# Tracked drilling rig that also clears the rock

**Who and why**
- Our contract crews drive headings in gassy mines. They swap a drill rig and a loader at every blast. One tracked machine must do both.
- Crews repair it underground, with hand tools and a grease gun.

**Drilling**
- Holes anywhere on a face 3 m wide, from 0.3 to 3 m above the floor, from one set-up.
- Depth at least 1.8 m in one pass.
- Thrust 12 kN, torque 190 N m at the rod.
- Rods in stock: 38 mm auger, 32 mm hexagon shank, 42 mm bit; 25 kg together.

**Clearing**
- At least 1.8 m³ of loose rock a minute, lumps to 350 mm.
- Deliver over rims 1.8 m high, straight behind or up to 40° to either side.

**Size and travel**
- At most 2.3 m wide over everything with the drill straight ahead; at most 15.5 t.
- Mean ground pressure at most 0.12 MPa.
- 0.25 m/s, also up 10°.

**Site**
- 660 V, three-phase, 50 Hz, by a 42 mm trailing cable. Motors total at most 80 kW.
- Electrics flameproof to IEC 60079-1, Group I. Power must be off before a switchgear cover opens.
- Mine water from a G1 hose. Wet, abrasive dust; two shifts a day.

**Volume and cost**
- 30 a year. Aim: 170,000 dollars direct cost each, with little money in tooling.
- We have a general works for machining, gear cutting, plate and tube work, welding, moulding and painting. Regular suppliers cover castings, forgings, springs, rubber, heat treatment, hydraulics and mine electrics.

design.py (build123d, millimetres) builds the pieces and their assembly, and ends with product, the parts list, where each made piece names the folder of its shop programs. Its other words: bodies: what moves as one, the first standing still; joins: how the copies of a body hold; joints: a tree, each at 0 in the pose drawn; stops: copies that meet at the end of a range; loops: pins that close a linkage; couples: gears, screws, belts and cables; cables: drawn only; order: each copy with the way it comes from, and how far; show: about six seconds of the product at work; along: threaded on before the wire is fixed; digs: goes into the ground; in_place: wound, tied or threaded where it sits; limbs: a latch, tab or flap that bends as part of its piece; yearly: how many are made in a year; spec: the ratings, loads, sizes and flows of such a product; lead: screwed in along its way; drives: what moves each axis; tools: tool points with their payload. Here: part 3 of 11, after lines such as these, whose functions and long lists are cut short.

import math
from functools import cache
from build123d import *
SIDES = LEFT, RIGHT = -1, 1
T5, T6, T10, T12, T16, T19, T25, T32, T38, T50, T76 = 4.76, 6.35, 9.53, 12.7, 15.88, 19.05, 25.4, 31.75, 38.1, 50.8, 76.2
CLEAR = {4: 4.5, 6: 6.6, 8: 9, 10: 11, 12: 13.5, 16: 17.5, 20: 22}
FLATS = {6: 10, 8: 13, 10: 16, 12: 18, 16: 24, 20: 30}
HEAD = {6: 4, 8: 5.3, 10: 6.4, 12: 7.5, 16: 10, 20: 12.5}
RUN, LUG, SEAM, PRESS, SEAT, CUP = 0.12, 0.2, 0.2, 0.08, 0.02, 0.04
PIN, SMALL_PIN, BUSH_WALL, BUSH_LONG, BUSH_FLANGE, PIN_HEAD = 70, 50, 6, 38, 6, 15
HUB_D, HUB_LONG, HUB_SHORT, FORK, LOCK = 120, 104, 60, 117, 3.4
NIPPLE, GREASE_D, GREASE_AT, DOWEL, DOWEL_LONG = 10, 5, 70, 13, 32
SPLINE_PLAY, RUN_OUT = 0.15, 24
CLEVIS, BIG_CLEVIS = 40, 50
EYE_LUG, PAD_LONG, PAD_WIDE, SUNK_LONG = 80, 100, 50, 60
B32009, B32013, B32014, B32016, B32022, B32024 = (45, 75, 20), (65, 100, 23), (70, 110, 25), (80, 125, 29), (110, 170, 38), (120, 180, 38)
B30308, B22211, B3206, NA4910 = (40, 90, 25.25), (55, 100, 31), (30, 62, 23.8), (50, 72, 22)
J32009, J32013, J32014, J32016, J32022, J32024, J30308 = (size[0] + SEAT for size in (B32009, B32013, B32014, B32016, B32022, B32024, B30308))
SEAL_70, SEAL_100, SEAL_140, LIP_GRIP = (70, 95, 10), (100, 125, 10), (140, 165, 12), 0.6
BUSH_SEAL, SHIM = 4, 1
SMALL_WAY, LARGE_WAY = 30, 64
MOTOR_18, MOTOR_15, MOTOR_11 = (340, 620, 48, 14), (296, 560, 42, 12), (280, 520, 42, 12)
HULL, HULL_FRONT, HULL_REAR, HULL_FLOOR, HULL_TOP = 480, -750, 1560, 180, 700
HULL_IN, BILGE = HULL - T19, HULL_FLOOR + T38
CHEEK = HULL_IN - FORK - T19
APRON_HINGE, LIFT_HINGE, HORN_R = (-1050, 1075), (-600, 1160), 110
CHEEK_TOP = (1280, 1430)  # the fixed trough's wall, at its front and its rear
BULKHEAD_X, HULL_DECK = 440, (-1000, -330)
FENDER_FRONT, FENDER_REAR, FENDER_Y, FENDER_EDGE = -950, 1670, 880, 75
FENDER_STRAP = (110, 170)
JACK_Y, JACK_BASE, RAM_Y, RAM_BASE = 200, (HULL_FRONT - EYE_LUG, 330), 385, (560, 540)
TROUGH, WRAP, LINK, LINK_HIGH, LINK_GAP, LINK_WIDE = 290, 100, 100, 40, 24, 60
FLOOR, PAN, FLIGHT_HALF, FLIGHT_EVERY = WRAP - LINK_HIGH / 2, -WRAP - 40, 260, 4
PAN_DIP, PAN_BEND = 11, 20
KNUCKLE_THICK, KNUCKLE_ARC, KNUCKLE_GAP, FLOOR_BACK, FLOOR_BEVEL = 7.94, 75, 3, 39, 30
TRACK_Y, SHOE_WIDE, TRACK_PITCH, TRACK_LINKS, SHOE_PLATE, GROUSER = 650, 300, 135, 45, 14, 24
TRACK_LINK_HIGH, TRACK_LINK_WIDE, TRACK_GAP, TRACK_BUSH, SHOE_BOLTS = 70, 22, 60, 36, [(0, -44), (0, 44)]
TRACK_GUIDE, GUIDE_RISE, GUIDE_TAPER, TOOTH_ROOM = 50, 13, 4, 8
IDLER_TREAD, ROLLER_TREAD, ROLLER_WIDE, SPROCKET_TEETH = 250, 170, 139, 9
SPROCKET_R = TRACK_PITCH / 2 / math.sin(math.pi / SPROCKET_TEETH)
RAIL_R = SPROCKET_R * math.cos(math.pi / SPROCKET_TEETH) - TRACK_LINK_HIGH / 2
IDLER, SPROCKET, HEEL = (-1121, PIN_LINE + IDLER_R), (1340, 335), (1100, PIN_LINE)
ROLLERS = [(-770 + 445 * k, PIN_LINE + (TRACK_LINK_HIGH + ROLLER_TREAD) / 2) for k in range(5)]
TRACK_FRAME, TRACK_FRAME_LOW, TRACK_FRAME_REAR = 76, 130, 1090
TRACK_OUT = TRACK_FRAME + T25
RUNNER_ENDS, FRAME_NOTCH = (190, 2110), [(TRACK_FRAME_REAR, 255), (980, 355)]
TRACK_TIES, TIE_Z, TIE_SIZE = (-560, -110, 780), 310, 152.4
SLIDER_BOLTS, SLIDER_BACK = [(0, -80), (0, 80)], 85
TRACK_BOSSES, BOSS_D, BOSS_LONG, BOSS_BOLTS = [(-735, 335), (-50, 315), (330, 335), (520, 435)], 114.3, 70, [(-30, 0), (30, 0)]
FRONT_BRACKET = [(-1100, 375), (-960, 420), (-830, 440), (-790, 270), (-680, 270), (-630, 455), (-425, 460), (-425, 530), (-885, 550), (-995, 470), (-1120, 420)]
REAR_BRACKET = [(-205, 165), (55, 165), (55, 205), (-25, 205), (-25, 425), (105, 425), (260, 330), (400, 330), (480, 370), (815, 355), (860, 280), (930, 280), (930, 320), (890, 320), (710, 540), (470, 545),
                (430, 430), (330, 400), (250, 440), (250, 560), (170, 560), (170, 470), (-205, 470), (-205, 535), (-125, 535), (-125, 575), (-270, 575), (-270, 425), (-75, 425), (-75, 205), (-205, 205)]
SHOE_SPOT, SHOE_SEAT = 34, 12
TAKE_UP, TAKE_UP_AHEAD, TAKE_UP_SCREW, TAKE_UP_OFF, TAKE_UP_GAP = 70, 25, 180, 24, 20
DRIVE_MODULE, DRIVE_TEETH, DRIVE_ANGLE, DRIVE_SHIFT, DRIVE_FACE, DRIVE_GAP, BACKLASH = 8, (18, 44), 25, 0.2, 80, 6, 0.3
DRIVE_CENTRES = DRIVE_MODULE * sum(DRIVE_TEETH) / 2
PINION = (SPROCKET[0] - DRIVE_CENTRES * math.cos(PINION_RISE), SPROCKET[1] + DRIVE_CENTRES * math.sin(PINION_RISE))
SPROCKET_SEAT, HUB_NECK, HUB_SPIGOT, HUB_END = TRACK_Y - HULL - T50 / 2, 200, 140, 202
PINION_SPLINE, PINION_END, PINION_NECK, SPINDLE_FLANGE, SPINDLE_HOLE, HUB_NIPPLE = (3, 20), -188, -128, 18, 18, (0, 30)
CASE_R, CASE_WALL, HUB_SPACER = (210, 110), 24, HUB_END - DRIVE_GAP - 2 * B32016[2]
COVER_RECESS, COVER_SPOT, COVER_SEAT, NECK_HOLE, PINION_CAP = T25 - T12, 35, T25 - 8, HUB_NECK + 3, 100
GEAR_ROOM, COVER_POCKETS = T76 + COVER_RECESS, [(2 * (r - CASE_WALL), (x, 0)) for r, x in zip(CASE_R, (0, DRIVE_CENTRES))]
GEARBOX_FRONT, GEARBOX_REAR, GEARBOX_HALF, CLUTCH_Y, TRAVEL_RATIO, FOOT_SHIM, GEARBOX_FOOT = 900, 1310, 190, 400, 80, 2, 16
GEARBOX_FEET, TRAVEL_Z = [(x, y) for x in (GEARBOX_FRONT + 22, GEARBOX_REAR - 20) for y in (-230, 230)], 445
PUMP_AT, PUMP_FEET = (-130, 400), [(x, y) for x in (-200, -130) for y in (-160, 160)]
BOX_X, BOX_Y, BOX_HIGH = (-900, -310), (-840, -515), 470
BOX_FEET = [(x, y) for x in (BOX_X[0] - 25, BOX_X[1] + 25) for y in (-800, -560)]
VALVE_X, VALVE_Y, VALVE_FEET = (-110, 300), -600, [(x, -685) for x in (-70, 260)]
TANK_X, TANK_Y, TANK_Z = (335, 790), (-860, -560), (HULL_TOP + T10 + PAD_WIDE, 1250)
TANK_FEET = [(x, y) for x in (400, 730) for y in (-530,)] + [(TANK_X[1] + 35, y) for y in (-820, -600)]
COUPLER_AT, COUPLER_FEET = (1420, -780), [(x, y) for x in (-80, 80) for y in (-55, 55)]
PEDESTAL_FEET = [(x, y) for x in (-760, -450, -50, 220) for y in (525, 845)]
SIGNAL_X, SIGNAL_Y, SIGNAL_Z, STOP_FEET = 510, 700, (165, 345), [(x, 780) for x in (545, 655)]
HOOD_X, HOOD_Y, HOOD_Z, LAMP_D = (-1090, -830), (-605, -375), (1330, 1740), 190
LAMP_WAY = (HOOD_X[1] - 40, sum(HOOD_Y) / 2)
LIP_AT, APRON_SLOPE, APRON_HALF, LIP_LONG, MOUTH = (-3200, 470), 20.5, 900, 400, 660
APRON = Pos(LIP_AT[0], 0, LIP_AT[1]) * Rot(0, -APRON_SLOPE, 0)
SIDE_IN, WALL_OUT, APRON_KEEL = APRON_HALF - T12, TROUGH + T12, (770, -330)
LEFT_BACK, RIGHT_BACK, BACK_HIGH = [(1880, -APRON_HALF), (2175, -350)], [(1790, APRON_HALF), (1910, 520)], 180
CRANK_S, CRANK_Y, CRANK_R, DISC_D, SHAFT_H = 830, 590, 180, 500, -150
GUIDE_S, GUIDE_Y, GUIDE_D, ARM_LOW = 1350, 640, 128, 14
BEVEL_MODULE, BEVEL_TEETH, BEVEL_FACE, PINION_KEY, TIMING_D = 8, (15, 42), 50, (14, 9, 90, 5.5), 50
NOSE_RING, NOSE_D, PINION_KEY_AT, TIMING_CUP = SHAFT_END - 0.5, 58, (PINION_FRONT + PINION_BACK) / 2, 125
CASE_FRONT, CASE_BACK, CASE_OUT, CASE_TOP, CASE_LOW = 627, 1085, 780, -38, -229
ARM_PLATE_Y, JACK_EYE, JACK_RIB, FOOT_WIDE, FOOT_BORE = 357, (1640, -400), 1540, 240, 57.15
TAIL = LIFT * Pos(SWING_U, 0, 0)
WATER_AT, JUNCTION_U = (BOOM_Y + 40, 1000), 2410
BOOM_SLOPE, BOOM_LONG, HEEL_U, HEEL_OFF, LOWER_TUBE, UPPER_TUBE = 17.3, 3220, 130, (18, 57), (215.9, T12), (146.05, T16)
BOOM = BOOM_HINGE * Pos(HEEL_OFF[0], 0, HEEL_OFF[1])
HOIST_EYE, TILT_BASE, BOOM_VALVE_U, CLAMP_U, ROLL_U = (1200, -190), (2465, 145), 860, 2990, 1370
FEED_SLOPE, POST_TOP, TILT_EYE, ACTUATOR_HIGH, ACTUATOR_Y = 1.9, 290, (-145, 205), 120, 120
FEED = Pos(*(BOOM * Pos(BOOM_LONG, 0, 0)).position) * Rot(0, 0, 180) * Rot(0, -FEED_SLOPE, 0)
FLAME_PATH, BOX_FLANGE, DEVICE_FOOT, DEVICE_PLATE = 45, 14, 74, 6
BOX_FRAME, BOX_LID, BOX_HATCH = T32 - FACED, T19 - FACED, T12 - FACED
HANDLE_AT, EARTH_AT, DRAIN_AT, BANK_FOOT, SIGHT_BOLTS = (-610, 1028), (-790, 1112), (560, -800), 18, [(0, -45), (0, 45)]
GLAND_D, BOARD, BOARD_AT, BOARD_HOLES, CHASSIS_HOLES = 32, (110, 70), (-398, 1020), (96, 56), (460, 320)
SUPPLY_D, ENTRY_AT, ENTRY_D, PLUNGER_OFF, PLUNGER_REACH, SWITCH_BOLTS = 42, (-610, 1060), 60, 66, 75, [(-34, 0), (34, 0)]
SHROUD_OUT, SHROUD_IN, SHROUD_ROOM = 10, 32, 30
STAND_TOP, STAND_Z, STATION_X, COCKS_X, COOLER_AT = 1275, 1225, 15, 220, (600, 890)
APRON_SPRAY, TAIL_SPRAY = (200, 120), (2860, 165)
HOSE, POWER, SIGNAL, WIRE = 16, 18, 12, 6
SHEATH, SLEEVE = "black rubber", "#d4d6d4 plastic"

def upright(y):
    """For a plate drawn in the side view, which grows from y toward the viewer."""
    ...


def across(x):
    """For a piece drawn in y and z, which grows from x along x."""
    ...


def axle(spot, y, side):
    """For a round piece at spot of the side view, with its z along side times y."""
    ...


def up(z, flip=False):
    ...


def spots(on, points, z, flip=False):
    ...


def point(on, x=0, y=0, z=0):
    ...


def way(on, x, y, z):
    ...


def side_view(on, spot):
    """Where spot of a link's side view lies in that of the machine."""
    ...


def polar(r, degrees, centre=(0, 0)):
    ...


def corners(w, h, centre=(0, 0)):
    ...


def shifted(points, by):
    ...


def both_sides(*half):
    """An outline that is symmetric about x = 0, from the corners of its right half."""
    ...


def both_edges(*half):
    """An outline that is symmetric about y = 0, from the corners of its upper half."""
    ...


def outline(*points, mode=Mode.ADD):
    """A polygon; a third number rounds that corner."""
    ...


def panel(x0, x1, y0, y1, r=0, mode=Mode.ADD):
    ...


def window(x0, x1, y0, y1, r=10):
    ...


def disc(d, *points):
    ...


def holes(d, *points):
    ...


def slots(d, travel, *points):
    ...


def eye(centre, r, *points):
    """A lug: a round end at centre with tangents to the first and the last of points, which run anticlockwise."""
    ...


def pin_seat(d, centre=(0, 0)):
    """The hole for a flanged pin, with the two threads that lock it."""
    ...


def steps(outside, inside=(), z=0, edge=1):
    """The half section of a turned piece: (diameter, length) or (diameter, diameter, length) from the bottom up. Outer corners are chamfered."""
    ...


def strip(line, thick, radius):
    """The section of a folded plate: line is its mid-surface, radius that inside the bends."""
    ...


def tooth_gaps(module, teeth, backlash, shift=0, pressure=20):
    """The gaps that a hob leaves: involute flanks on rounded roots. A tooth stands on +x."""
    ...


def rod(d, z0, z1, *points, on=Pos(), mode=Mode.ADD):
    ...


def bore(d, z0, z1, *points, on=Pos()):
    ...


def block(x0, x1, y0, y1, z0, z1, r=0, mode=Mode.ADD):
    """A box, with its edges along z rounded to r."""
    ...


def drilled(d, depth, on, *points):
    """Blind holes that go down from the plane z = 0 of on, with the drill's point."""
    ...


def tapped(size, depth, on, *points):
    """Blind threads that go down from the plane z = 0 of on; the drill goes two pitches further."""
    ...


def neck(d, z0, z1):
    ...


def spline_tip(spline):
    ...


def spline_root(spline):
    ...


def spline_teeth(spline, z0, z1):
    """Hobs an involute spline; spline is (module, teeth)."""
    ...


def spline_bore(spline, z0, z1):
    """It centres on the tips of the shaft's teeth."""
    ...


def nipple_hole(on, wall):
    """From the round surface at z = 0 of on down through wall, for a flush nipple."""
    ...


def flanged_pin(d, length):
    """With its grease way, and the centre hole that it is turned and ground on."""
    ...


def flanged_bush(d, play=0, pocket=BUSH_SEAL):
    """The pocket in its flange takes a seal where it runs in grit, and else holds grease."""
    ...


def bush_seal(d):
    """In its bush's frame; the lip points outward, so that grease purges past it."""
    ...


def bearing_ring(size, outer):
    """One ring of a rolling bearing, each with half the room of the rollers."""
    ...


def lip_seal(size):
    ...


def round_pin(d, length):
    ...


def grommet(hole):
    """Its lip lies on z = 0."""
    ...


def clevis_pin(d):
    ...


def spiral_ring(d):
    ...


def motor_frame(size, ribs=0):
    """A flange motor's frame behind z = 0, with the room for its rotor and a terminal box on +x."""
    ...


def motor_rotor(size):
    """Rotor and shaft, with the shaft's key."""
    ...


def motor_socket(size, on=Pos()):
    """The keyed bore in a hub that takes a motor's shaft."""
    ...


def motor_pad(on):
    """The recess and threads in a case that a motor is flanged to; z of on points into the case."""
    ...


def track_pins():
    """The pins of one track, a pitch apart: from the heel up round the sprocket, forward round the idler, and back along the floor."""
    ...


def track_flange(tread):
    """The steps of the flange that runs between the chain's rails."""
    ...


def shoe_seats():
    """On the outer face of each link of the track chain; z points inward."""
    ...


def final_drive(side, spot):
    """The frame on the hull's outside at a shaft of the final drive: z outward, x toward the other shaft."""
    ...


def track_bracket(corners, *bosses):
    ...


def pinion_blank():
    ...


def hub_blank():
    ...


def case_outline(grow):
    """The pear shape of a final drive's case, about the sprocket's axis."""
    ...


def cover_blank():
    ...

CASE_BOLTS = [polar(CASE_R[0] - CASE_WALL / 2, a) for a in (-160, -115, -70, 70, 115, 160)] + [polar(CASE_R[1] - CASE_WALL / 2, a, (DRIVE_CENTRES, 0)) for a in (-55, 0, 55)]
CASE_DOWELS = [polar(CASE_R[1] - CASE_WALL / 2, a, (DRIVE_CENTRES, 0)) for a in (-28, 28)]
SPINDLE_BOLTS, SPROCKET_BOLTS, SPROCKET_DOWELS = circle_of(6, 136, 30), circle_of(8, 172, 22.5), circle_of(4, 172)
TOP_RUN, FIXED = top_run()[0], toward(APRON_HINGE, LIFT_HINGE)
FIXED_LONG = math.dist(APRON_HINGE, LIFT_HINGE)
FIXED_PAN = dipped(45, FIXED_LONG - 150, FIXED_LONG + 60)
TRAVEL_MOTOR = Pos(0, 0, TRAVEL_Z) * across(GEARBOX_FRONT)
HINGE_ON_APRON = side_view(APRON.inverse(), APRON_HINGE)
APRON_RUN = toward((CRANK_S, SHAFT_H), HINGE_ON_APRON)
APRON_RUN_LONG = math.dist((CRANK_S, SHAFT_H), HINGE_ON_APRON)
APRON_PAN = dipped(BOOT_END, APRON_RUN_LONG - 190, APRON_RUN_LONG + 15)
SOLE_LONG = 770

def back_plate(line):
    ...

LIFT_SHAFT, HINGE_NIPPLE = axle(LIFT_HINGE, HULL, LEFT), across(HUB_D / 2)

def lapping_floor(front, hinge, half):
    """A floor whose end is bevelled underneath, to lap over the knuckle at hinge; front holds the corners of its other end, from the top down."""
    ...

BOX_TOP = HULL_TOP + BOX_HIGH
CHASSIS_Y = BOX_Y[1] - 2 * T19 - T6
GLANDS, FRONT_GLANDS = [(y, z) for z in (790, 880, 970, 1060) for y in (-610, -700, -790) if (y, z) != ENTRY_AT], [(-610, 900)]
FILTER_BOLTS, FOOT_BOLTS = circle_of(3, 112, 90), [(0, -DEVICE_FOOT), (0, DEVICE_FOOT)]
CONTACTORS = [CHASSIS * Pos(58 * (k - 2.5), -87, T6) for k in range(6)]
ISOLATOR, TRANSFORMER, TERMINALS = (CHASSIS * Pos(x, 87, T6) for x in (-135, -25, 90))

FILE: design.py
DEVICE_BOLTS = [at for device in (*CONTACTORS, ISOLATOR, TRANSFORMER, TERMINALS) for at in spots(device, FOOT_BOLTS, DEVICE_PLATE)]
BOARD_SEAT = Pos(BOARD_AT[0], 0, BOARD_AT[1]) * upright(CHASSIS_Y) * Rot(0, 0, 90)
LAMP = Pos(HOOD_X[0] + 150, sum(HOOD_Y) / 2, HOOD_Z[0])
HOOD_R = (HOOD_Y[1] - HOOD_Y[0]) / 2
VALVE_BANKS = [Pos(sum(VALVE_X) / 2, 0, z) * upright(VALVE_Y - T12 / 2) for z in (900, 1110)]
BANK_BOLTS, STOP_BOLTS, SIGHT_AT = [(-170, 0), (170, 0)], [(-55, 0), (55, 0)], (650, 1080)
TANK_SCREWS = [(x, z) for x in (TANK_X[0] + 45, TANK_X[1] - 45) for z in (TANK_Z[0] + 40, TANK_Z[1] - 40)]
SUCTION_AT, BANK_PORTS, TANK_FACE = (400, 840), (-105, 0, 105), upright(TANK_Y[0] - T6 / 2)


def switchgear(wide, high, deep):
    """The body of a device, on a foot with two bolt holes."""
    block(-wide / 2, wide / 2, -high / 2, high / 2, 0, deep, 3)
    block(-15, 15, -DEVICE_FOOT - 9, DEVICE_FOOT + 9, 0, DEVICE_PLATE, 5)
    bore(CLEAR[6], 0, DEVICE_PLATE, *FOOT_BOLTS)


def shroud(bolts):
    """A frame welded on a cover, whose notches keep blows and open spanners off the bolts' heads."""
    (x0, x1), (y0, y1) = ((min(row), max(row)) for row in zip(*bolts))
    with BuildPart() as part:
        with BuildSketch():
            panel(x0 - SHROUD_OUT, x1 + SHROUD_OUT, y0 - SHROUD_OUT, y1 + SHROUD_OUT)
            window(x0 + SHROUD_IN, x1 - SHROUD_IN, y0 + SHROUD_IN, y1 - SHROUD_IN, 20)
            holes(SHROUD_ROOM, *bolts)
        extrude(amount=T10)
    return part.part


@cache
def make_stop_button():
    with BuildPart() as part:
        with BuildSketch(Plane.XZ):
            steps([(24, 12), (44, 8), (44, 28, 6)], z=55)
        revolve(axis=Axis.Z)
    return part.part


def signal(z):
    """On the outer face of the signal stand."""
    return axle(((STOP_FEET[0][0] + STOP_FEET[1][0]) / 2, HULL_TOP + z), SIGNAL_Y + T10 / 2, RIGHT)


HANDLE, EARTH_STUD = across(BOX_X[0]) * Pos(*HANDLE_AT) * up(0, True), across(BOX_X[1] - T12) * Pos(*EARTH_AT) * up(0, True)
SOCKET = ISOLATOR.position.X - 35 - BOX_X[0]
STATION, WATER_VALVE = axle((STATION_X, STAND_Z), VALVE_Y - T12 / 2, LEFT) * Rot(0, 0, 90), axle((COCKS_X, STAND_Z), VALVE_Y + T12 / 2, RIGHT)
ENTRY, COOLER = across(BOX_X[1]) * Pos(*ENTRY_AT), axle(COOLER_AT, TANK_Y[1] + T12, RIGHT)
COVER_SWITCHES = [across(BOX_X[0] + T19) * at for at in (Pos(BOX_Y[0] - BOX_FRAME + PLUNGER_REACH, 800) * Rot(0, 0, 90), Pos(-720, BOX_TOP - PLUNGER_REACH))]
SWITCH_HOLES = [(p.position.Y, p.position.Z) for at in COVER_SWITCHES for p in spots(at, SWITCH_BOLTS, 0)]
LEVEL_GLASS = TANK_FACE * Pos(*SIGHT_AT)


# Cables and hoses


def outlet(on, x, y, z, out, beside=None):
    """The place where a lead leaves a piece: z points out of it."""
    return on * Location(Plane((x, y, z), x_dir=beside, z_dir=out))


def motor_outlet(on, size, side):
    """On a side of a motor's terminal box, or for side 0 on its face toward the flange."""
    return outlet(on, size[0] / 2 + 35, 60 * side, 290 - size[1] - 75 * abs(side), (0, side, 1 - abs(side)))


def lock_outlet(at, size, side=0):
    """On top of a cylinder's lock, or on its front for side 1 and its back for side -1."""
    return outlet(at[0], size[4] + 102 + 40 * side, 0, 0.575 * size[0] + 37 - 18 * abs(side), (side, 0, 1 - abs(side)), (0, 1, 0))


def gland(k):
    return across(BOX_X[1]) * Pos(*GLANDS[k]) if k >= 0 else across(BOX_X[0]) * Pos(*FRONT_GLANDS[k]) * up(0, True)


@cache
def make_supply_entry():
    # Its sealing ring and clamp grip the trailing cable
    with BuildPart() as part:
        with BuildSketch(Plane.XZ):
            steps([(ENTRY_D, T12), (80, 45), (70, 25)], [(SUPPLY_D + 2, T12 + 70)], z=-T12)
        revolve(axis=Axis.Z)
        rod(SUPPLY_D + 2, 10, 30)
    return part.part


def terminal(k):
    return TERMINALS * Pos(9 * k - 49.5, -18, 50)


def board_terminal(x):
    return BOARD_SEAT * Pos(x, -28, 16.6)


def spool(bank, k):
    return outlet(VALVE_BANKS[bank], 42 * (k - 3), -70, 55, (0, -1, 0), (1, 0, 0))


def bank_port(bank, k):
    return VALVE_BANKS[bank] * Pos(BANK_PORTS[k], 0) * up(0, True)


def water_port(x):
    return outlet(WATER_VALVE, x, 35, 26, (0, 1, 0))


def corners_of(stretches):
    """Each stretch is a body, a frame and spots in that frame; a bare number is a spot on its z."""
    return [(body, point(on, *(spot if isinstance(spot, tuple) else (0, 0, spot)))) for body, on, *run in stretches for spot in run]


def rounded(run, radius):
    """The points and directions of a line whose corners are rounded, as far as the legs between them allow."""
    legs = [b[1] - a[1] for a, b in zip(run, run[1:])]
    turns = [0, *(math.tan(math.radians(a.get_angle(b)) / 2) for a, b in zip(legs, legs[1:])), 0]
    fits = [min(radius, leg.length / (a + b + 1e-9)) for leg, a, b in zip(legs, turns, turns[1:])]
    out = [(*run[0], legs[0])]
    for k, (body, spot) in enumerate(run[1:-1], 1):
        back = turns[k] * min(fits[k - 1:k + 1])
        out += [(body, spot - legs[k - 1].normalized() * back, legs[k - 1]), (body, spot + legs[k].normalized() * back, legs[k])]
    out.append((*run[-1], legs[-1]))
    keep = [a for a, b in zip(out, out[1:]) if (a[1] - b[1]).length > 4]
    return [[body, list(spot), list(along.normalized())] for body, spot, along in [out[0], *keep[1:], out[-1]]]


def cable(d, finish, *stretches, radius=200):
    return {"d": d, "finish": finish, "through": rounded(corners_of(stretches), radius)}


def hose_pair(*stretches, finish=SLEEVE):
    """Two hoses, which leave their first frame side by side along its x."""
    run, aside = corners_of(stretches), way(stretches[0][1], HOSE / 2 + 1, 0, 0)
    ways = [(b[1] - a[1]).normalized() for a, b in zip(run, run[1:])]
    offsets = [aside]
    for a, b in zip(ways, ways[1:]):
        offsets.append(aside - a * aside.dot(a + b) / a.dot(a + b))
        aside -= (a + b) * 2 * aside.dot(a + b) / (a + b).dot(a + b)
    return [{"d": HOSE, "finish": finish, "through": rounded([(body, spot + by * side) for (body, spot), by in zip(run, [*offsets, aside])], 150)} for side in SIDES]


MANIFOLD, JUNCTION = BOOM * Pos(BOOM_VALVE_U, 0, LOWER_TUBE[0] / 2 + T19), BOOM * Pos(JUNCTION_U, UPPER_TUBE[0] / 2 + 35, 10)
SPRAYS = [back_plate(LEFT_BACK) * Pos(*APRON_SPRAY, T16), back_plate(RIGHT_BACK) * Pos(*APRON_SPRAY) * up(0, True), TAIL * axle(TAIL_SPRAY, WALL_OUT, RIGHT)]
BULKHEAD, ACTUATOR = BOOM * Pos(CLAMP_U, UPPER_TUBE[0] / 2 + 37), FEED * Pos(0, ACTUATOR_Y, POST_TOP + T19 + ACTUATOR_HIGH / 2)


# Standard parts


@cache
def make_bolt(size, length):
    with BuildPart() as part:
        with BuildSketch():
            RegularPolygon(FLATS[size] / 2, 6, major_radius=False)
        extrude(amount=HEAD[size])
        rod(size, -length, 0)
    return part.part


@cache
def make_hinge_pin():
    return flanged_pin(PIN, FORK + 2 * T19 + 4)


@cache
def make_pivot_pin():
    return flanged_pin(PIN, T38 + BUSH_FLANGE + HUB_SHORT)


@cache
def make_large_bush():
    return flanged_bush(PIN)


@cache
def make_small_bush():
    return flanged_bush(SMALL_PIN)


@cache
def make_bush_seal():
    return bush_seal(SMALL_PIN)


@cache
def make_lock_washer():
    with BuildPart() as part:
        with BuildSketch(Plane.XZ):
            steps([(30.7, LOCK)], [(21.4, LOCK)], edge=0.3)
        revolve(axis=Axis.Z)
    return part.part


@cache
def make_large_slot_washer():
    with BuildPart() as part:
        with BuildSketch(Plane.XZ):
            steps([(30.7, LOCK)], [(17, LOCK)], edge=0.3)
        revolve(axis=Axis.Z)
    return part.part


@cache
def make_grease_nipple():
    # The flush kind, which rock cannot knock off
    with BuildPart() as part:
        with BuildSketch(Plane.XZ):
            steps([(NIPPLE, 7)], [(0, 4), (2, 7, 3)], z=-7, edge=0.5)
        revolve(axis=Axis.Z)
    return part.part


@cache
def make_dowel():
    return round_pin(DOWEL, DOWEL_LONG)


@cache
def make_grommet():
    return grommet(SMALL_WAY)


@cache
def make_large_grommet():
    return grommet(LARGE_WAY)


@cache
def make_hinge_hub():
    # Its grease hole opens between the bushes
    with BuildPart() as part:
        add(hinge_hub_blank())
        nipple_hole(HINGE_NIPPLE, (HUB_D - PIN) / 2 - BUSH_WALL)
    return part.part


def hinge_hub_blank():
    with BuildPart() as part:
        with BuildSketch(Plane.XZ):
            steps([(HUB_D, HUB_LONG)], [(PIN + 2 * BUSH_WALL, HUB_LONG)], z=-HUB_LONG / 2)
        revolve(axis=Axis.Z)
    return part.part


@cache
def make_pivot_hub():
    with BuildPart() as part:
        with BuildSketch(Plane.XZ):
            steps([(HUB_D, HUB_SHORT)], [(PIN + 2 * BUSH_WALL, HUB_SHORT)])
        revolve(axis=Axis.Z)
    return part.part


@cache
def make_end_washer():
    with BuildPart() as part:
        with BuildSketch():
            disc(95)
            holes(CLEAR[20])
        extrude(amount=T12)
    return part.part


@cache
def make_inner_ring_32009():
    return bearing_ring(B32009, False)


@cache
def make_outer_ring_32009():
    return bearing_ring(B32009, True)


@cache
def make_inner_ring_32013():
    return bearing_ring(B32013, False)


@cache
def make_outer_ring_32013():
    return bearing_ring(B32013, True)


@cache
def make_inner_ring_32014():
    return bearing_ring(B32014, False)


@cache
def make_outer_ring_32014():
    return bearing_ring(B32014, True)


@cache
def make_inner_ring_32016():
    return bearing_ring(B32016, False)


@cache
def make_outer_ring_32016():
    return bearing_ring(B32016, True)


@cache
def make_inner_ring_32022():
    return bearing_ring(B32022, False)


@cache
def make_outer_ring_32022():
    return bearing_ring(B32022, True)


@cache
def make_inner_ring_32024():
    return bearing_ring(B32024, False)


@cache
def make_outer_ring_32024():
    return bearing_ring(B32024, True)


@cache
def make_inner_ring_30308():
    return bearing_ring(B30308, False)


@cache
def make_outer_ring_30308():
    return bearing_ring(B30308, True)


@cache
def make_inner_ring_22211():
    # The shaft slides freely through its adapter sleeve until the nut draws that tight; drawn tight, and in one with sleeve and nut
    with BuildPart() as part:
        add(bearing_ring(B22211, False))
        with BuildSketch(Plane.XZ):
            steps([(B22211[0], B22211[2] - 1), (68, 1.25), (75, 11), (B22211[0], 1.75)], [(TIMING_D - SEAT, B22211[2] + 13)], z=1, edge=0.5)
        revolve(axis=Axis.Z)
        with Locations(*(Rot(0, 0, turn) * Pos(37.5, 0, B22211[2] + 7.25) for turn in (0, 90, 180, 270))):
            Box(6, 7, 12, mode=Mode.SUBTRACT)
    return part.part


@cache
def make_outer_ring_22211():
    return bearing_ring(B22211, True)


@cache
def make_inner_ring_na4910():
    # Drawn with the interference that it has on its k5 shaft
    return bearing_ring((NA4910[0] - SEAT, *NA4910[1:]), False)


@cache
def make_outer_ring_na4910():
    return bearing_ring(NA4910, True)

@cache
def make_inner_ring_3206():
    return bearing_ring(B3206, False)


@cache
def make_outer_ring_3206():
    return bearing_ring(B3206, True)


@cache
def make_clevis_pin():
    return clevis_pin(CLEVIS)


@cache
def make_large_clevis_pin():
    return clevis_pin(BIG_CLEVIS)


@cache
def make_retaining_ring():
    return spiral_ring(CLEVIS)


@cache
def make_large_retaining_ring():
    return spiral_ring(BIG_CLEVIS)


@cache
def make_cross_pin():
    return round_pin(12, 90)


@cache
def make_set_screw():
    with BuildPart() as part:
        rod(10, -12, 0)
        with BuildSketch():
            RegularPolygon(2.5, 6, major_radius=False)
        extrude(amount=-4, mode=Mode.SUBTRACT)
    return part.part


@cache
def make_motor():
    return motor_frame(MOTOR_15)


@cache
def make_motor_rotor():
    return motor_rotor(MOTOR_15)


# Frame


@cache
def make_hull_wall():
    """Its horn carries the hinges of the apron and of the lifting trough."""
    with BuildPart() as part:
        with BuildSketch():
            outline((HULL_FRONT - 60, HULL_FLOOR), (HULL_REAR, HULL_FLOOR, 60), (HULL_REAR, HULL_TOP), (-180, HULL_TOP, 80),
                    (LIFT_HINGE[0] + HORN_R - 20, LIFT_HINGE[1] + HORN_R + 20, 90), (APRON_HINGE[0] - HORN_R - 30, APRON_HINGE[1] + HORN_R - 25, 90),
                    (HULL_DECK[0], HULL_TOP - 50), (HULL_FRONT - 60, 400))
            disc(2 * (CASE_R[0] + 8), SPROCKET)  # shuts the back of the final drive's case
            pin_seat(PIN, APRON_HINGE)
            pin_seat(PIN, LIFT_HINGE)
            holes(100 + 0.7, SPROCKET)
            holes(16, *((p.position.X, p.position.Z) for p in spots(final_drive(-1, SPROCKET), SPINDLE_BOLTS, 0)))
            holes(135 + SEAM, PINION)
        extrude(amount=T19)
    return part.part


@cache
def make_hull_floor():
    with BuildPart() as part:
        with BuildSketch():
            panel(HULL_FRONT, HULL_REAR - 60, -HULL_IN, HULL_IN)
            holes(20, *GEARBOX_FEET)
            holes(12, *shifted(PUMP_FEET, (PUMP_AT[0], 0)))
            holes(60, (0, 300), (0, -300), (700, 300), (700, -300))
        extrude(amount=T38)
    return part.part


@cache
def make_hull_front():
    with BuildPart() as part:
        with BuildSketch():
            panel(-HULL_IN, HULL_IN, BILGE, HULL_TOP - T19)
            window(-90, 90, 520, 640, 30)
        extrude(amount=T38)
    return part.part


@cache
def make_hull_rear():
    with BuildPart() as part:
        with BuildSketch():
            panel(-HULL_IN, HULL_IN, BILGE, HULL_TOP)
            window(-130, 130, 400, 600, 40)
        extrude(amount=T50)
    return part.part


@cache
def make_hull_bulkhead():
    # The travel motor lies in its saddle
    with BuildPart() as part:
        with BuildSketch():
            outline(*both_sides((HULL_IN, BILGE), (HULL_IN, HULL_TOP), (290, HULL_TOP), (290, 330, 60), (150, BILGE + 35, 40)))
        extrude(amount=T19)
    return part.part


@cache
def make_hull_deck():
    with BuildPart() as part:
        with BuildSketch():
            panel(*HULL_DECK, -HULL_IN, HULL_IN)
            window(-620, -420, -200, 200, 40)
        extrude(amount=T19)
    return part.part


@cache
def make_cheek():
    """Side of the fixed trough, and the inner lug of both hinges."""
    with BuildPart() as part:
        with BuildSketch():
            outline((HULL_DECK[0] + 20, HULL_TOP), (HULL_DECK[1] - 20, HULL_TOP), (LIFT_HINGE[0] + HORN_R, LIFT_HINGE[1]), (LIFT_HINGE[0] + HORN_R, CHEEK_TOP[1], 30),
                    (APRON_HINGE[0] - 40, CHEEK_TOP[0], 20), (APRON_HINGE[0] - 40, 1200), (APRON_HINGE[0] - HORN_R, APRON_HINGE[1], 60))
            holes(PIN + LUG, APRON_HINGE, LIFT_HINGE)
            window(-860, -620, 740, 860, 40)
        extrude(amount=T19)
    return part.part


@cache
def make_fixed_floor():
    return lapping_floor([(0, T12), (0, 0)], FIXED_LONG, CHEEK)


@cache
def make_knuckle():
    with BuildPart() as part:
        with BuildSketch(Plane.XZ):
            panel(FLOOR - KNUCKLE_THICK, FLOOR, 0, 2 * TROUGH)
        revolve(axis=Axis.Z, revolution_arc=KNUCKLE_ARC)
    return part.part


@cache
def make_cheek_liner():
    # The walls of apron and lifting trough lap over it
    with BuildPart() as part:
        with BuildSketch():
            rear = LIFT_HINGE[0] + HORN_R - 10
            outline(side_view(FIXED, (-20, FLOOR)), side_view(FIXED, (FIXED_LONG + HORN_R, FLOOR)), (rear, CHEEK_TOP[1] - 12, 20), (APRON_HINGE[0] - 30, CHEEK_TOP[0] - 8, 10))
        extrude(amount=T19)
    return part.part


@cache
def make_fixed_pan():
    with BuildPart() as part:
        with BuildSketch():
            strip(FIXED_PAN, T10, PAN_BEND)
        extrude(amount=2 * CHEEK)
    return part.part


@cache
def make_left_fender():
    with BuildPart() as part:
        with BuildSketch():
            outline((FENDER_FRONT, -HULL), (FENDER_REAR, -HULL), (FENDER_REAR, T10 - FENDER_Y), (FENDER_FRONT, T10 - FENDER_Y))
            holes(16, *BOX_FEET, *TANK_FEET, *VALVE_FEET)
            holes(12, *shifted(COUPLER_FEET, COUPLER_AT))
        extrude(amount=T25)
    return part.part


@cache
def make_right_fender():
    with BuildPart() as part:
        with BuildSketch():
            panel(FENDER_FRONT, FENDER_REAR, HULL, FENDER_Y - T10)
            holes(20, *PEDESTAL_FEET)
            holes(12, *STOP_FEET)
        extrude(amount=T25)
    return part.part


@cache
def make_fender_edge():
    with BuildPart() as part:
        with BuildSketch():
            panel(FENDER_FRONT, FENDER_REAR, HULL_TOP - FENDER_EDGE, HULL_TOP, 6)
        extrude(amount=T10)
    return part.part


@cache
def make_fender_strap():
    with BuildPart() as part:
        with BuildSketch():
            panel(*FENDER_STRAP, HULL_TOP - FENDER_EDGE, HULL_TOP - 5, 6)
        extrude(amount=T10)
    return part.part


@cache
def make_fender_rib():
    with BuildPart() as part:
        with BuildSketch():
            outline((HULL, HULL_TOP - T25), (HULL, HULL_TOP - FENDER_EDGE - 10), (FENDER_Y - T10, HULL_TOP - FENDER_EDGE + 10), (FENDER_Y - T10, HULL_TOP - T25))
        extrude(amount=T19)
    return part.part


@cache
def make_pedestal_rib():
    # Carries the right fender under the boom
    with BuildPart() as part:
        with BuildSketch():
            outline((HULL, HULL_TOP - T25), (HULL, HULL_TOP - 115), (FENDER_Y - T10, HULL_TOP - FENDER_EDGE + 10), (FENDER_Y - T10, HULL_TOP - T25))
        extrude(amount=T38)
    return part.part


@cache
def make_hull_knee():
    # Takes a pedestal rib's moment down to the floor
    with BuildPart() as part:
        with BuildSketch():
            outline((HULL_IN, BILGE), (HULL_IN, HULL_TOP - T19), (HULL_IN - 100, HULL_TOP - T19, 20), (HULL_IN - 120, BILGE))
        extrude(amount=T38)
    return part.part


@cache
def make_ram_foot():
    with BuildPart() as part:
        with BuildSketch():
            eye(RAM_BASE, 44, (BULKHEAD_X + T19, RAM_BASE[1] + 50), (BULKHEAD_X + T19, RAM_BASE[1] - 150))
            holes(CLEVIS + LUG, RAM_BASE)
        extrude(amount=T19)
    return part.part


@cache
def make_lamp_shelf():
    with BuildPart() as part:
        with BuildSketch():
            panel(*HOOD_X, HOOD_Y[0], -CHEEK - T19)
            holes(10, *corners(0, 110, (HOOD_X[0] + 150, sum(HOOD_Y) / 2))[:2])
            holes(SMALL_WAY, LAMP_WAY)
        extrude(amount=T12)
    return part.part


# Tracks


@cache
def make_track_frame_side():
    with BuildPart() as part:
        with BuildSketch():
            top = [side_view(TOP_RUN, (u, -TRACK_LINK_HIGH / 2 - 2 - T12)) for u in RUNNER_ENDS[::-1]]
            outline((IDLER[0] - 115, TRACK_FRAME_LOW, 70), (TRACK_FRAME_REAR, TRACK_FRAME_LOW, 30), *FRAME_NOTCH, *top, (IDLER[0] - 115, 2 * IDLER[1] - TRACK_FRAME_LOW, 70))
            for roller in ROLLERS:
                pin_seat(SMALL_PIN, roller)
            slots(SMALL_PIN + 1, TAKE_UP, (IDLER[0] - TAKE_UP_AHEAD, IDLER[1]))
            holes(16, *shifted(SLIDER_BOLTS, IDLER))
        extrude(amount=T25)
    return part.part


@cache
def make_track_runner():
    # The upper run slides on it
    with BuildPart() as part:
        with BuildSketch():
            panel(*RUNNER_ENDS, -TRACK_OUT, TRACK_OUT, 10)
        extrude(amount=T12)
    return part.part


@cache
def make_track_tie():
    with BuildPart() as part:
        with BuildSketch():
            RectangleRounded(TIE_SIZE, TIE_SIZE, 2 * T12)
            RectangleRounded(TIE_SIZE - 2 * T12, TIE_SIZE - 2 * T12, T12, mode=Mode.SUBTRACT)
        extrude(amount=TRACK_Y - TRACK_OUT - HULL)
    return part.part


@cache
def make_track_web():
    with BuildPart() as part:
        with BuildSketch():
            panel(-TRACK_FRAME, TRACK_FRAME, TRACK_FRAME_LOW + 10, 380)
        extrude(amount=T16)
    return part.part


@cache
def make_track_boss():
    with BuildPart() as part:
        rod(BOSS_D, 0, BOSS_LONG)
        tapped(16, 32, up(BOSS_LONG), *BOSS_BOLTS)
    return part.part


@cache
def make_boss_cap():
    with BuildPart() as part:
        with BuildSketch():
            disc(BOSS_D)
            holes(CLEAR[16], *BOSS_BOLTS)
        extrude(amount=T12)
    return part.part


@cache
def make_front_track_bracket():
    return track_bracket(FRONT_BRACKET, TRACK_BOSSES[0])


@cache
def make_rear_track_bracket():
    return track_bracket(REAR_BRACKET, *TRACK_BOSSES[1:])


@cache
def make_screw_block():
    """The nut of a take-up screw."""
    with BuildPart() as part:
        with BuildSketch():
            panel(-35, 35, 0, 2 * TAKE_UP_OFF)
            holes(20, (0, TAKE_UP_OFF))
        extrude(amount=T25)
    return part.part


@cache
def make_flat_pad():
    # Let into a slider's edge, it takes the whole tip of a take-up screw; it is also the stop of the middle guide, the tank's leg and the post of the cradle's lugs
    with BuildPart() as part:
        with BuildSketch():
            panel(-PAD_LONG / 2, PAD_LONG / 2, 0, PAD_WIDE)
        extrude(amount=T12)
    return part.part


@cache
def make_lock_nut():
    with BuildPart() as part:
        with BuildSketch():
            RegularPolygon(FLATS[20] / 2, 6, major_radius=False)
            holes(20)
        extrude(amount=18)
    return part.part


@cache
def make_idler_slider():
    with BuildPart() as part:
        with BuildSketch():
            outline(*both_edges((SLIDER_BACK, 110, 15), (-75, 110, 40)))
            window(SLIDER_BACK - T12, SLIDER_BACK + 1, -(PAD_LONG + SEAM) / 2, (PAD_LONG + SEAM) / 2, 0)
            pin_seat(SMALL_PIN)
            slots(CLEAR[16], TAKE_UP, *shifted(SLIDER_BOLTS, (TAKE_UP_AHEAD, 0)))
        extrude(amount=T19)
    return part.part


@cache
def make_roller_axle():
    return flanged_pin(SMALL_PIN, 2 * TRACK_OUT + 4)


@cache
def make_idler_axle():
    return flanged_pin(SMALL_PIN, 2 * (TRACK_OUT + T19) + 4)


@cache
def make_track_roller():
    with BuildPart() as part:
        with BuildSketch(Plane.XZ):
            tread = (ROLLER_WIDE - TRACK_GUIDE) / 2
            steps([(ROLLER_TREAD, tread), *track_flange(ROLLER_TREAD), (ROLLER_TREAD, tread)], [(SMALL_PIN + 2 * BUSH_WALL, ROLLER_WIDE)], z=-ROLLER_WIDE / 2, edge=2)
        revolve(axis=Axis.Z)
    return part.part


@cache
def make_idler():
    # As large as the lathe swings
    with BuildPart() as part:
        with BuildSketch(Plane.XZ):
            tread = (ROLLER_WIDE - TRACK_GUIDE) / 2
            steps([(110, tread - 32), (IDLER_TREAD - 0.4, 32), *track_flange(IDLER_TREAD - 0.4), (IDLER_TREAD - 0.4, 32), (110, tread - 32)],
                  [(SMALL_PIN + 2 * BUSH_WALL, ROLLER_WIDE)], z=-ROLLER_WIDE / 2, edge=2)
        revolve(axis=Axis.Z)
    return part.part


@cache
def make_track_chain():
    # Two rows of links with tapped bosses for the shoes, tied by their bushes; those that the sprocket's teeth push are left undrawn
    pins = track_pins()
    line = Wire.make_polygon(pins)
    bolts = [at for seat in shoe_seats() for at in spots(seat, SHOE_BOLTS, 0)]
    with BuildPart() as part:
        with BuildSketch(Plane.XY.offset(TRACK_GAP / 2), Plane.XY.offset(-TRACK_GAP / 2 - TRACK_LINK_WIDE)):
            add(Face(line.offset_2d(TRACK_LINK_HIGH / 2 - 1), [line.offset_2d(-TRACK_LINK_HIGH / 2)]))
        extrude(amount=TRACK_LINK_WIDE, dir=(0, 0, 1))
        rod(TRACK_BUSH, -TRACK_GAP / 2, TRACK_GAP / 2, *(p for p in pins if math.dist(p, SPROCKET) > SPROCKET_R + 25))
        with Locations(*(Pos(x, y, s * (TRACK_GAP / 2 + TRACK_LINK_WIDE)) for x, y in pins for s in SIDES)):
            Cylinder(15, 8)
        with Locations(*(at * up(16) for at in bolts)):
            Box(70, 28, 32)
        with Locations(*(at * up(13) for at in bolts)):
            Cylinder(8, 26, mode=Mode.SUBTRACT)
    return part.part


@cache
def make_track_shoe():
    with BuildPart() as part:
        with BuildSketch(Plane.XZ):
            outline(*both_sides((TRACK_PITCH / 2, 0), (TRACK_PITCH / 2, -SHOE_PLATE), (46, -SHOE_PLATE, 4), (42, -SHOE_PLATE - GROUSER), (26, -SHOE_PLATE - GROUSER), (22, -SHOE_PLATE, 4)))
        extrude(amount=SHOE_WIDE, both=True)
        with BuildSketch():
            RectangleRounded(TRACK_PITCH - 6, SHOE_WIDE, 10)
        extrude(amount=-SHOE_PLATE - GROUSER - 1, taper=4, mode=Mode.INTERSECT)
        bore(CLEAR[16], -SHOE_PLATE, 0, *SHOE_BOLTS)
        bore(SHOE_SPOT, -SHOE_PLATE - 1, -SHOE_SEAT, *SHOE_BOLTS)
    return part.part


# Final drives


@cache
def make_drive_case():
    with BuildPart() as part:
        with BuildSketch():
            add(case_outline(0))
            add(case_outline(-CASE_WALL), mode=Mode.SUBTRACT)
        extrude(amount=T76)
        tapped(12, 22, up(T76), *CASE_BOLTS)
        drilled(DOWEL, 22, up(T76), *CASE_DOWELS)
    return part.part


@cache
def make_drive_cover():
    with BuildPart() as part:
        add(cover_blank())
        for d, centre in COVER_POCKETS:
            bore(d, 0, COVER_RECESS, centre)
        bore(PINION_CAP + SEAM, 0, T25, (DRIVE_CENTRES, 0))
        bore(DOWEL, 0, T25, *CASE_DOWELS)
        bore(CLEAR[12], 0, T25, *CASE_BOLTS)
        bore(COVER_SPOT, COVER_SEAT, T25, *CASE_BOLTS)
    return part.part


@cache
def make_pinion_cup():
    with BuildPart() as part:
        with BuildSketch(Plane.XZ):
            steps([(135, SEAL_70[2] + B32014[2] + 3)], [(SEAL_70[1], SEAL_70[2] + 4), (B32014[1] - CUP, B32014[2] - 1)], z=-SEAL_70[2] - B32014[2] - 3)
        revolve(axis=Axis.Z)
    return part.part


@cache
def make_pinion_cap():
    with BuildPart() as part:
        with BuildSketch(Plane.XZ):
            steps([(PINION_CAP, 32)], [(0, 7), (62, 2), (B32009[1] - CUP, B32009[2] + 2 + SHIM)])
        revolve(axis=Axis.Z)
    return part.part


@cache
def make_hub_spindle():
    with BuildPart() as part:
        with BuildSketch(Plane.XZ):
            steps([(170, SPINDLE_FLANGE), (100, T19 + DRIVE_GAP), (J32016, HUB_END - DRIVE_GAP - 1)], z=-T19 - SPINDLE_FLANGE)
        revolve(axis=Axis.Z)
        tapped(20, 40, up(HUB_END - 1))
        bore(SPINDLE_HOLE, -T19 - SPINDLE_FLANGE, -T19, *SPINDLE_BOLTS)
    return part.part


@cache
def make_hub_gear():
    # The final gear, in one with the sprocket's hub
    with BuildPart() as part:
        add(hub_blank())
        extrude(up(DRIVE_GAP) * tooth_gaps(DRIVE_MODULE, DRIVE_TEETH[1], BACKLASH, -DRIVE_SHIFT, DRIVE_ANGLE), DRIVE_FACE, dir=(0, 0, 1), mode=Mode.SUBTRACT)
        tapped(16, 32, up(SPROCKET_SEAT), *SPROCKET_BOLTS)
        drilled(DOWEL, DOWEL_LONG / 2 + 1, up(SPROCKET_SEAT), *SPROCKET_DOWELS)
    return part.part


@cache
def make_hub_spacer():
    # Between the inner rings; it is ground to the length that gives the bearings their setting
    with BuildPart() as part:
        with BuildSketch(Plane.XZ):
            steps([(94, HUB_SPACER)], [(B32016[0] + 0.3, HUB_SPACER)])
        revolve(axis=Axis.Z)
    return part.part


@cache
def make_drive_pinion():
    # Its splined end slides into the gearbox's clutch hub
    with BuildPart() as part:
        add(pinion_blank())
        neck(spline_root(PINION_SPLINE) - 0.5, PINION_NECK, PINION_NECK + RUN_OUT)
        spline_teeth(PINION_SPLINE, PINION_END, PINION_NECK)
        extrude(up(DRIVE_GAP) * tooth_gaps(DRIVE_MODULE, DRIVE_TEETH[0], BACKLASH, DRIVE_SHIFT, DRIVE_ANGLE), DRIVE_FACE, dir=(0, 0, 1), mode=Mode.SUBTRACT)
    return part.part


@cache
def make_track_sprocket():
    with BuildPart() as part:
        with BuildSketch():
            tip = RAIL_R + TRACK_LINK_HIGH - TOOTH_ROOM
            outline(*(p for k in range(SPROCKET_TEETH) for a in [360 * k / SPROCKET_TEETH] for p in (polar(tip + 4, a - 5.5), polar(tip + 4, a + 5.5), (*polar(SPROCKET_R - 22, a + 13), 18), (*polar(SPROCKET_R - 22, a + 27), 18))))
            Circle(tip, mode=Mode.INTERSECT)
            holes(HUB_SPIGOT + LUG)
            holes(CLEAR[16], *SPROCKET_BOLTS)
            holes(DOWEL, *SPROCKET_DOWELS)
        extrude(amount=T50)
    return part.part


@cache
def make_sprocket_rim():
    # Carries a rail of the chain, so that the teeth don't bottom
    with BuildPart() as part:
        with BuildSketch():
            disc(2 * RAIL_R - 0.1)
            holes(HUB_NECK + 10)
        extrude(amount=T16)
    return part.part


@cache
def make_hub_cap():
    with BuildPart() as part:
        with BuildSketch(Plane.XZ):
            steps([(110, 138, 14), (138, 18), (HUB_NECK, 12)], [(0, 8), (104, 26), (HUB_SPIGOT + 0.4, 10)], z=-44)
        revolve(axis=Axis.Z)
        bore(CLEAR[16], -12, 0, *SPROCKET_BOLTS)
        bore(NIPPLE, -44, -36, HUB_NIPPLE)
    return part.part


@cache
def make_hub_v_ring():
    with BuildPart() as part:
        with BuildSketch(Plane.XZ):
            outline((0.98 * HUB_NECK / 2, 12), (0.98 * HUB_NECK / 2, 4), (HUB_NECK / 2 + 11, -LIP_GRIP), (HUB_NECK / 2 + 13, -LIP_GRIP), (HUB_NECK / 2 + 6, 5), (HUB_NECK / 2 + 10, 7), (HUB_NECK / 2 + 8, 12))
        revolve(axis=Axis.Z)
    return part.part


@cache
def make_pinion_seal():
    return lip_seal(SEAL_70)


@cache
def make_travel_gearbox():
    with BuildPart() as part:
        block(GEARBOX_FRONT, GEARBOX_REAR, -GEARBOX_HALF, GEARBOX_HALF, BILGE + FOOT_SHIM, 640, 10)
        block(GEARBOX_FRONT, GEARBOX_REAR + 5, -260, 260, BILGE + FOOT_SHIM, BILGE + FOOT_SHIM + GEARBOX_FOOT, 20)
        rod(300, -CLUTCH_Y, CLUTCH_Y, PINION, on=upright(0))
        rod(320, -290, 290, PINION, on=upright(0))
        block(1130, 1260, -70, 70, 640, 690, 15)
        bore(242, -CLUTCH_Y + 30, CLUTCH_Y - 30, PINION, on=upright(0))
        bore(100.2, -CLUTCH_Y, CLUTCH_Y, PINION, on=upright(0))
        bore(80.2, 0, 120, on=TRAVEL_MOTOR)
        bore(110, 30, 60, on=TRAVEL_MOTOR)
        motor_pad(TRAVEL_MOTOR)
        bore(CLEAR[20], BILGE, BILGE + 30, *GEARBOX_FEET)
    return part.part


@cache
def make_foot_shim():
    # Lines the gearbox up with the pinions
    with BuildPart() as part:
        with BuildSketch():
            panel(-25, 25, -25, 25, 5)
            holes(CLEAR[20])
        extrude(amount=FOOT_SHIM)
    return part.part


@cache
def make_gearbox_input():
    with BuildPart() as part:
        rod(80, 6, PINION[0] - GEARBOX_FRONT - 51)
        rod(108, 31, 59)
        motor_socket(MOTOR_18)
    return part.part


@cache
def make_clutch_hub():
    # An output of the gearbox with its pack of plates; z = 0 at the hull's outside
    with BuildPart() as part:
        rod(100, 1 - HULL, CLUTCH_Y - HULL)
        for k in range(6):
            rod(240, CLUTCH_Y - HULL - 31 - 24 * k, CLUTCH_Y - HULL - 45 - 24 * k)
        bore(spline_tip(PINION_SPLINE) + 1, PINION_NECK, 0)
        spline_bore(PINION_SPLINE, PINION_END - 4, PINION_NECK)
    return part.part


@cache
def make_travel_motor():
    return motor_frame(MOTOR_18, 20)


@cache
def make_travel_rotor():
    return motor_rotor(MOTOR_18)


# Apron


@cache
def make_lip():
    """With teeth along its edge."""
    with BuildPart() as part:
        with BuildSketch():
            tooth = 2 * APRON_HALF / 24
            outline((LIP_LONG, -APRON_HALF), (LIP_LONG, APRON_HALF), *((22 * (k % 2), APRON_HALF - tooth * k / 2) for k in range(49)))
        extrude(amount=T19)
    return part.part


@cache
def make_deck():
    with BuildPart() as part:
        with BuildSketch():
            outline((LIP_LONG, -APRON_HALF), *shifted(LEFT_BACK, (20, 0)), (LEFT_BACK[1][0] + 20, -WALL_OUT), (MOUTH, -WALL_OUT), (MOUTH, WALL_OUT), (2080, WALL_OUT),
                    (2080, ARM_PLATE_Y + 40), *shifted(RIGHT_BACK[::-1], (20, 0)), (LIP_LONG, APRON_HALF))
            holes(DISC_D + 6, *corners(0, 2 * CRANK_Y, (CRANK_S, 0))[:2])
            holes(SMALL_PIN + SEAM, *corners(0, 2 * GUIDE_Y, (GUIDE_S, 0))[:2])
        extrude(amount=T19)
    return part.part


@cache
def make_apron_side():
    with BuildPart() as part:
        with BuildSketch():
            outline((45, -T19), APRON_KEEL, (1160, -325), (1310, -120), (1318, -T19))
            holes(116, (CRANK_S - 12, -135))
            window(330, 420, -125, -55, 18)
        extrude(amount=T12)
    return part.part


@cache
def make_apron_sole():
    # It ends under the boot, where the nose drains
    with BuildPart() as part:
        with BuildSketch():
            outline(*both_edges((SOLE_LONG, TROUGH), (580, TROUGH), (580, SIDE_IN), (44.5, SIDE_IN)))
        extrude(amount=T19)
    return part.part


@cache
def make_apron_wall():
    """Its tail reaches in between the cheeks, and keeps the trough's side shut as the apron is lowered."""
    tail = [side_view(APRON.inverse() * FIXED, spot) for spot in (polar(265, 57), (55, FLOOR + KNUCKLE_GAP + 1), (0, FLOOR + KNUCKLE_GAP))]
    with BuildPart() as part:
        with BuildSketch():
            outline((CASE_FRONT, -T19), (MOUTH, -T19), (MOUTH, 0), (1060, 0), (1330, 70), (1900, 60), (*tail[0], 20), *tail[1:],
                    *(side_view(APRON_RUN, spot) for spot in ((APRON_RUN_LONG - 48, PAN - T10 - 28), (APRON_PAN[1][0], PAN - T10), (-110, PAN - T10))), (CASE_FRONT, CASE_LOW - T16))
            holes(2 * (FLOOR + KNUCKLE_GAP), HINGE_ON_APRON)
            holes(TIMING_CUP + SEAM, (CRANK_S, SHAFT_H))
        extrude(amount=T12)
    return part.part
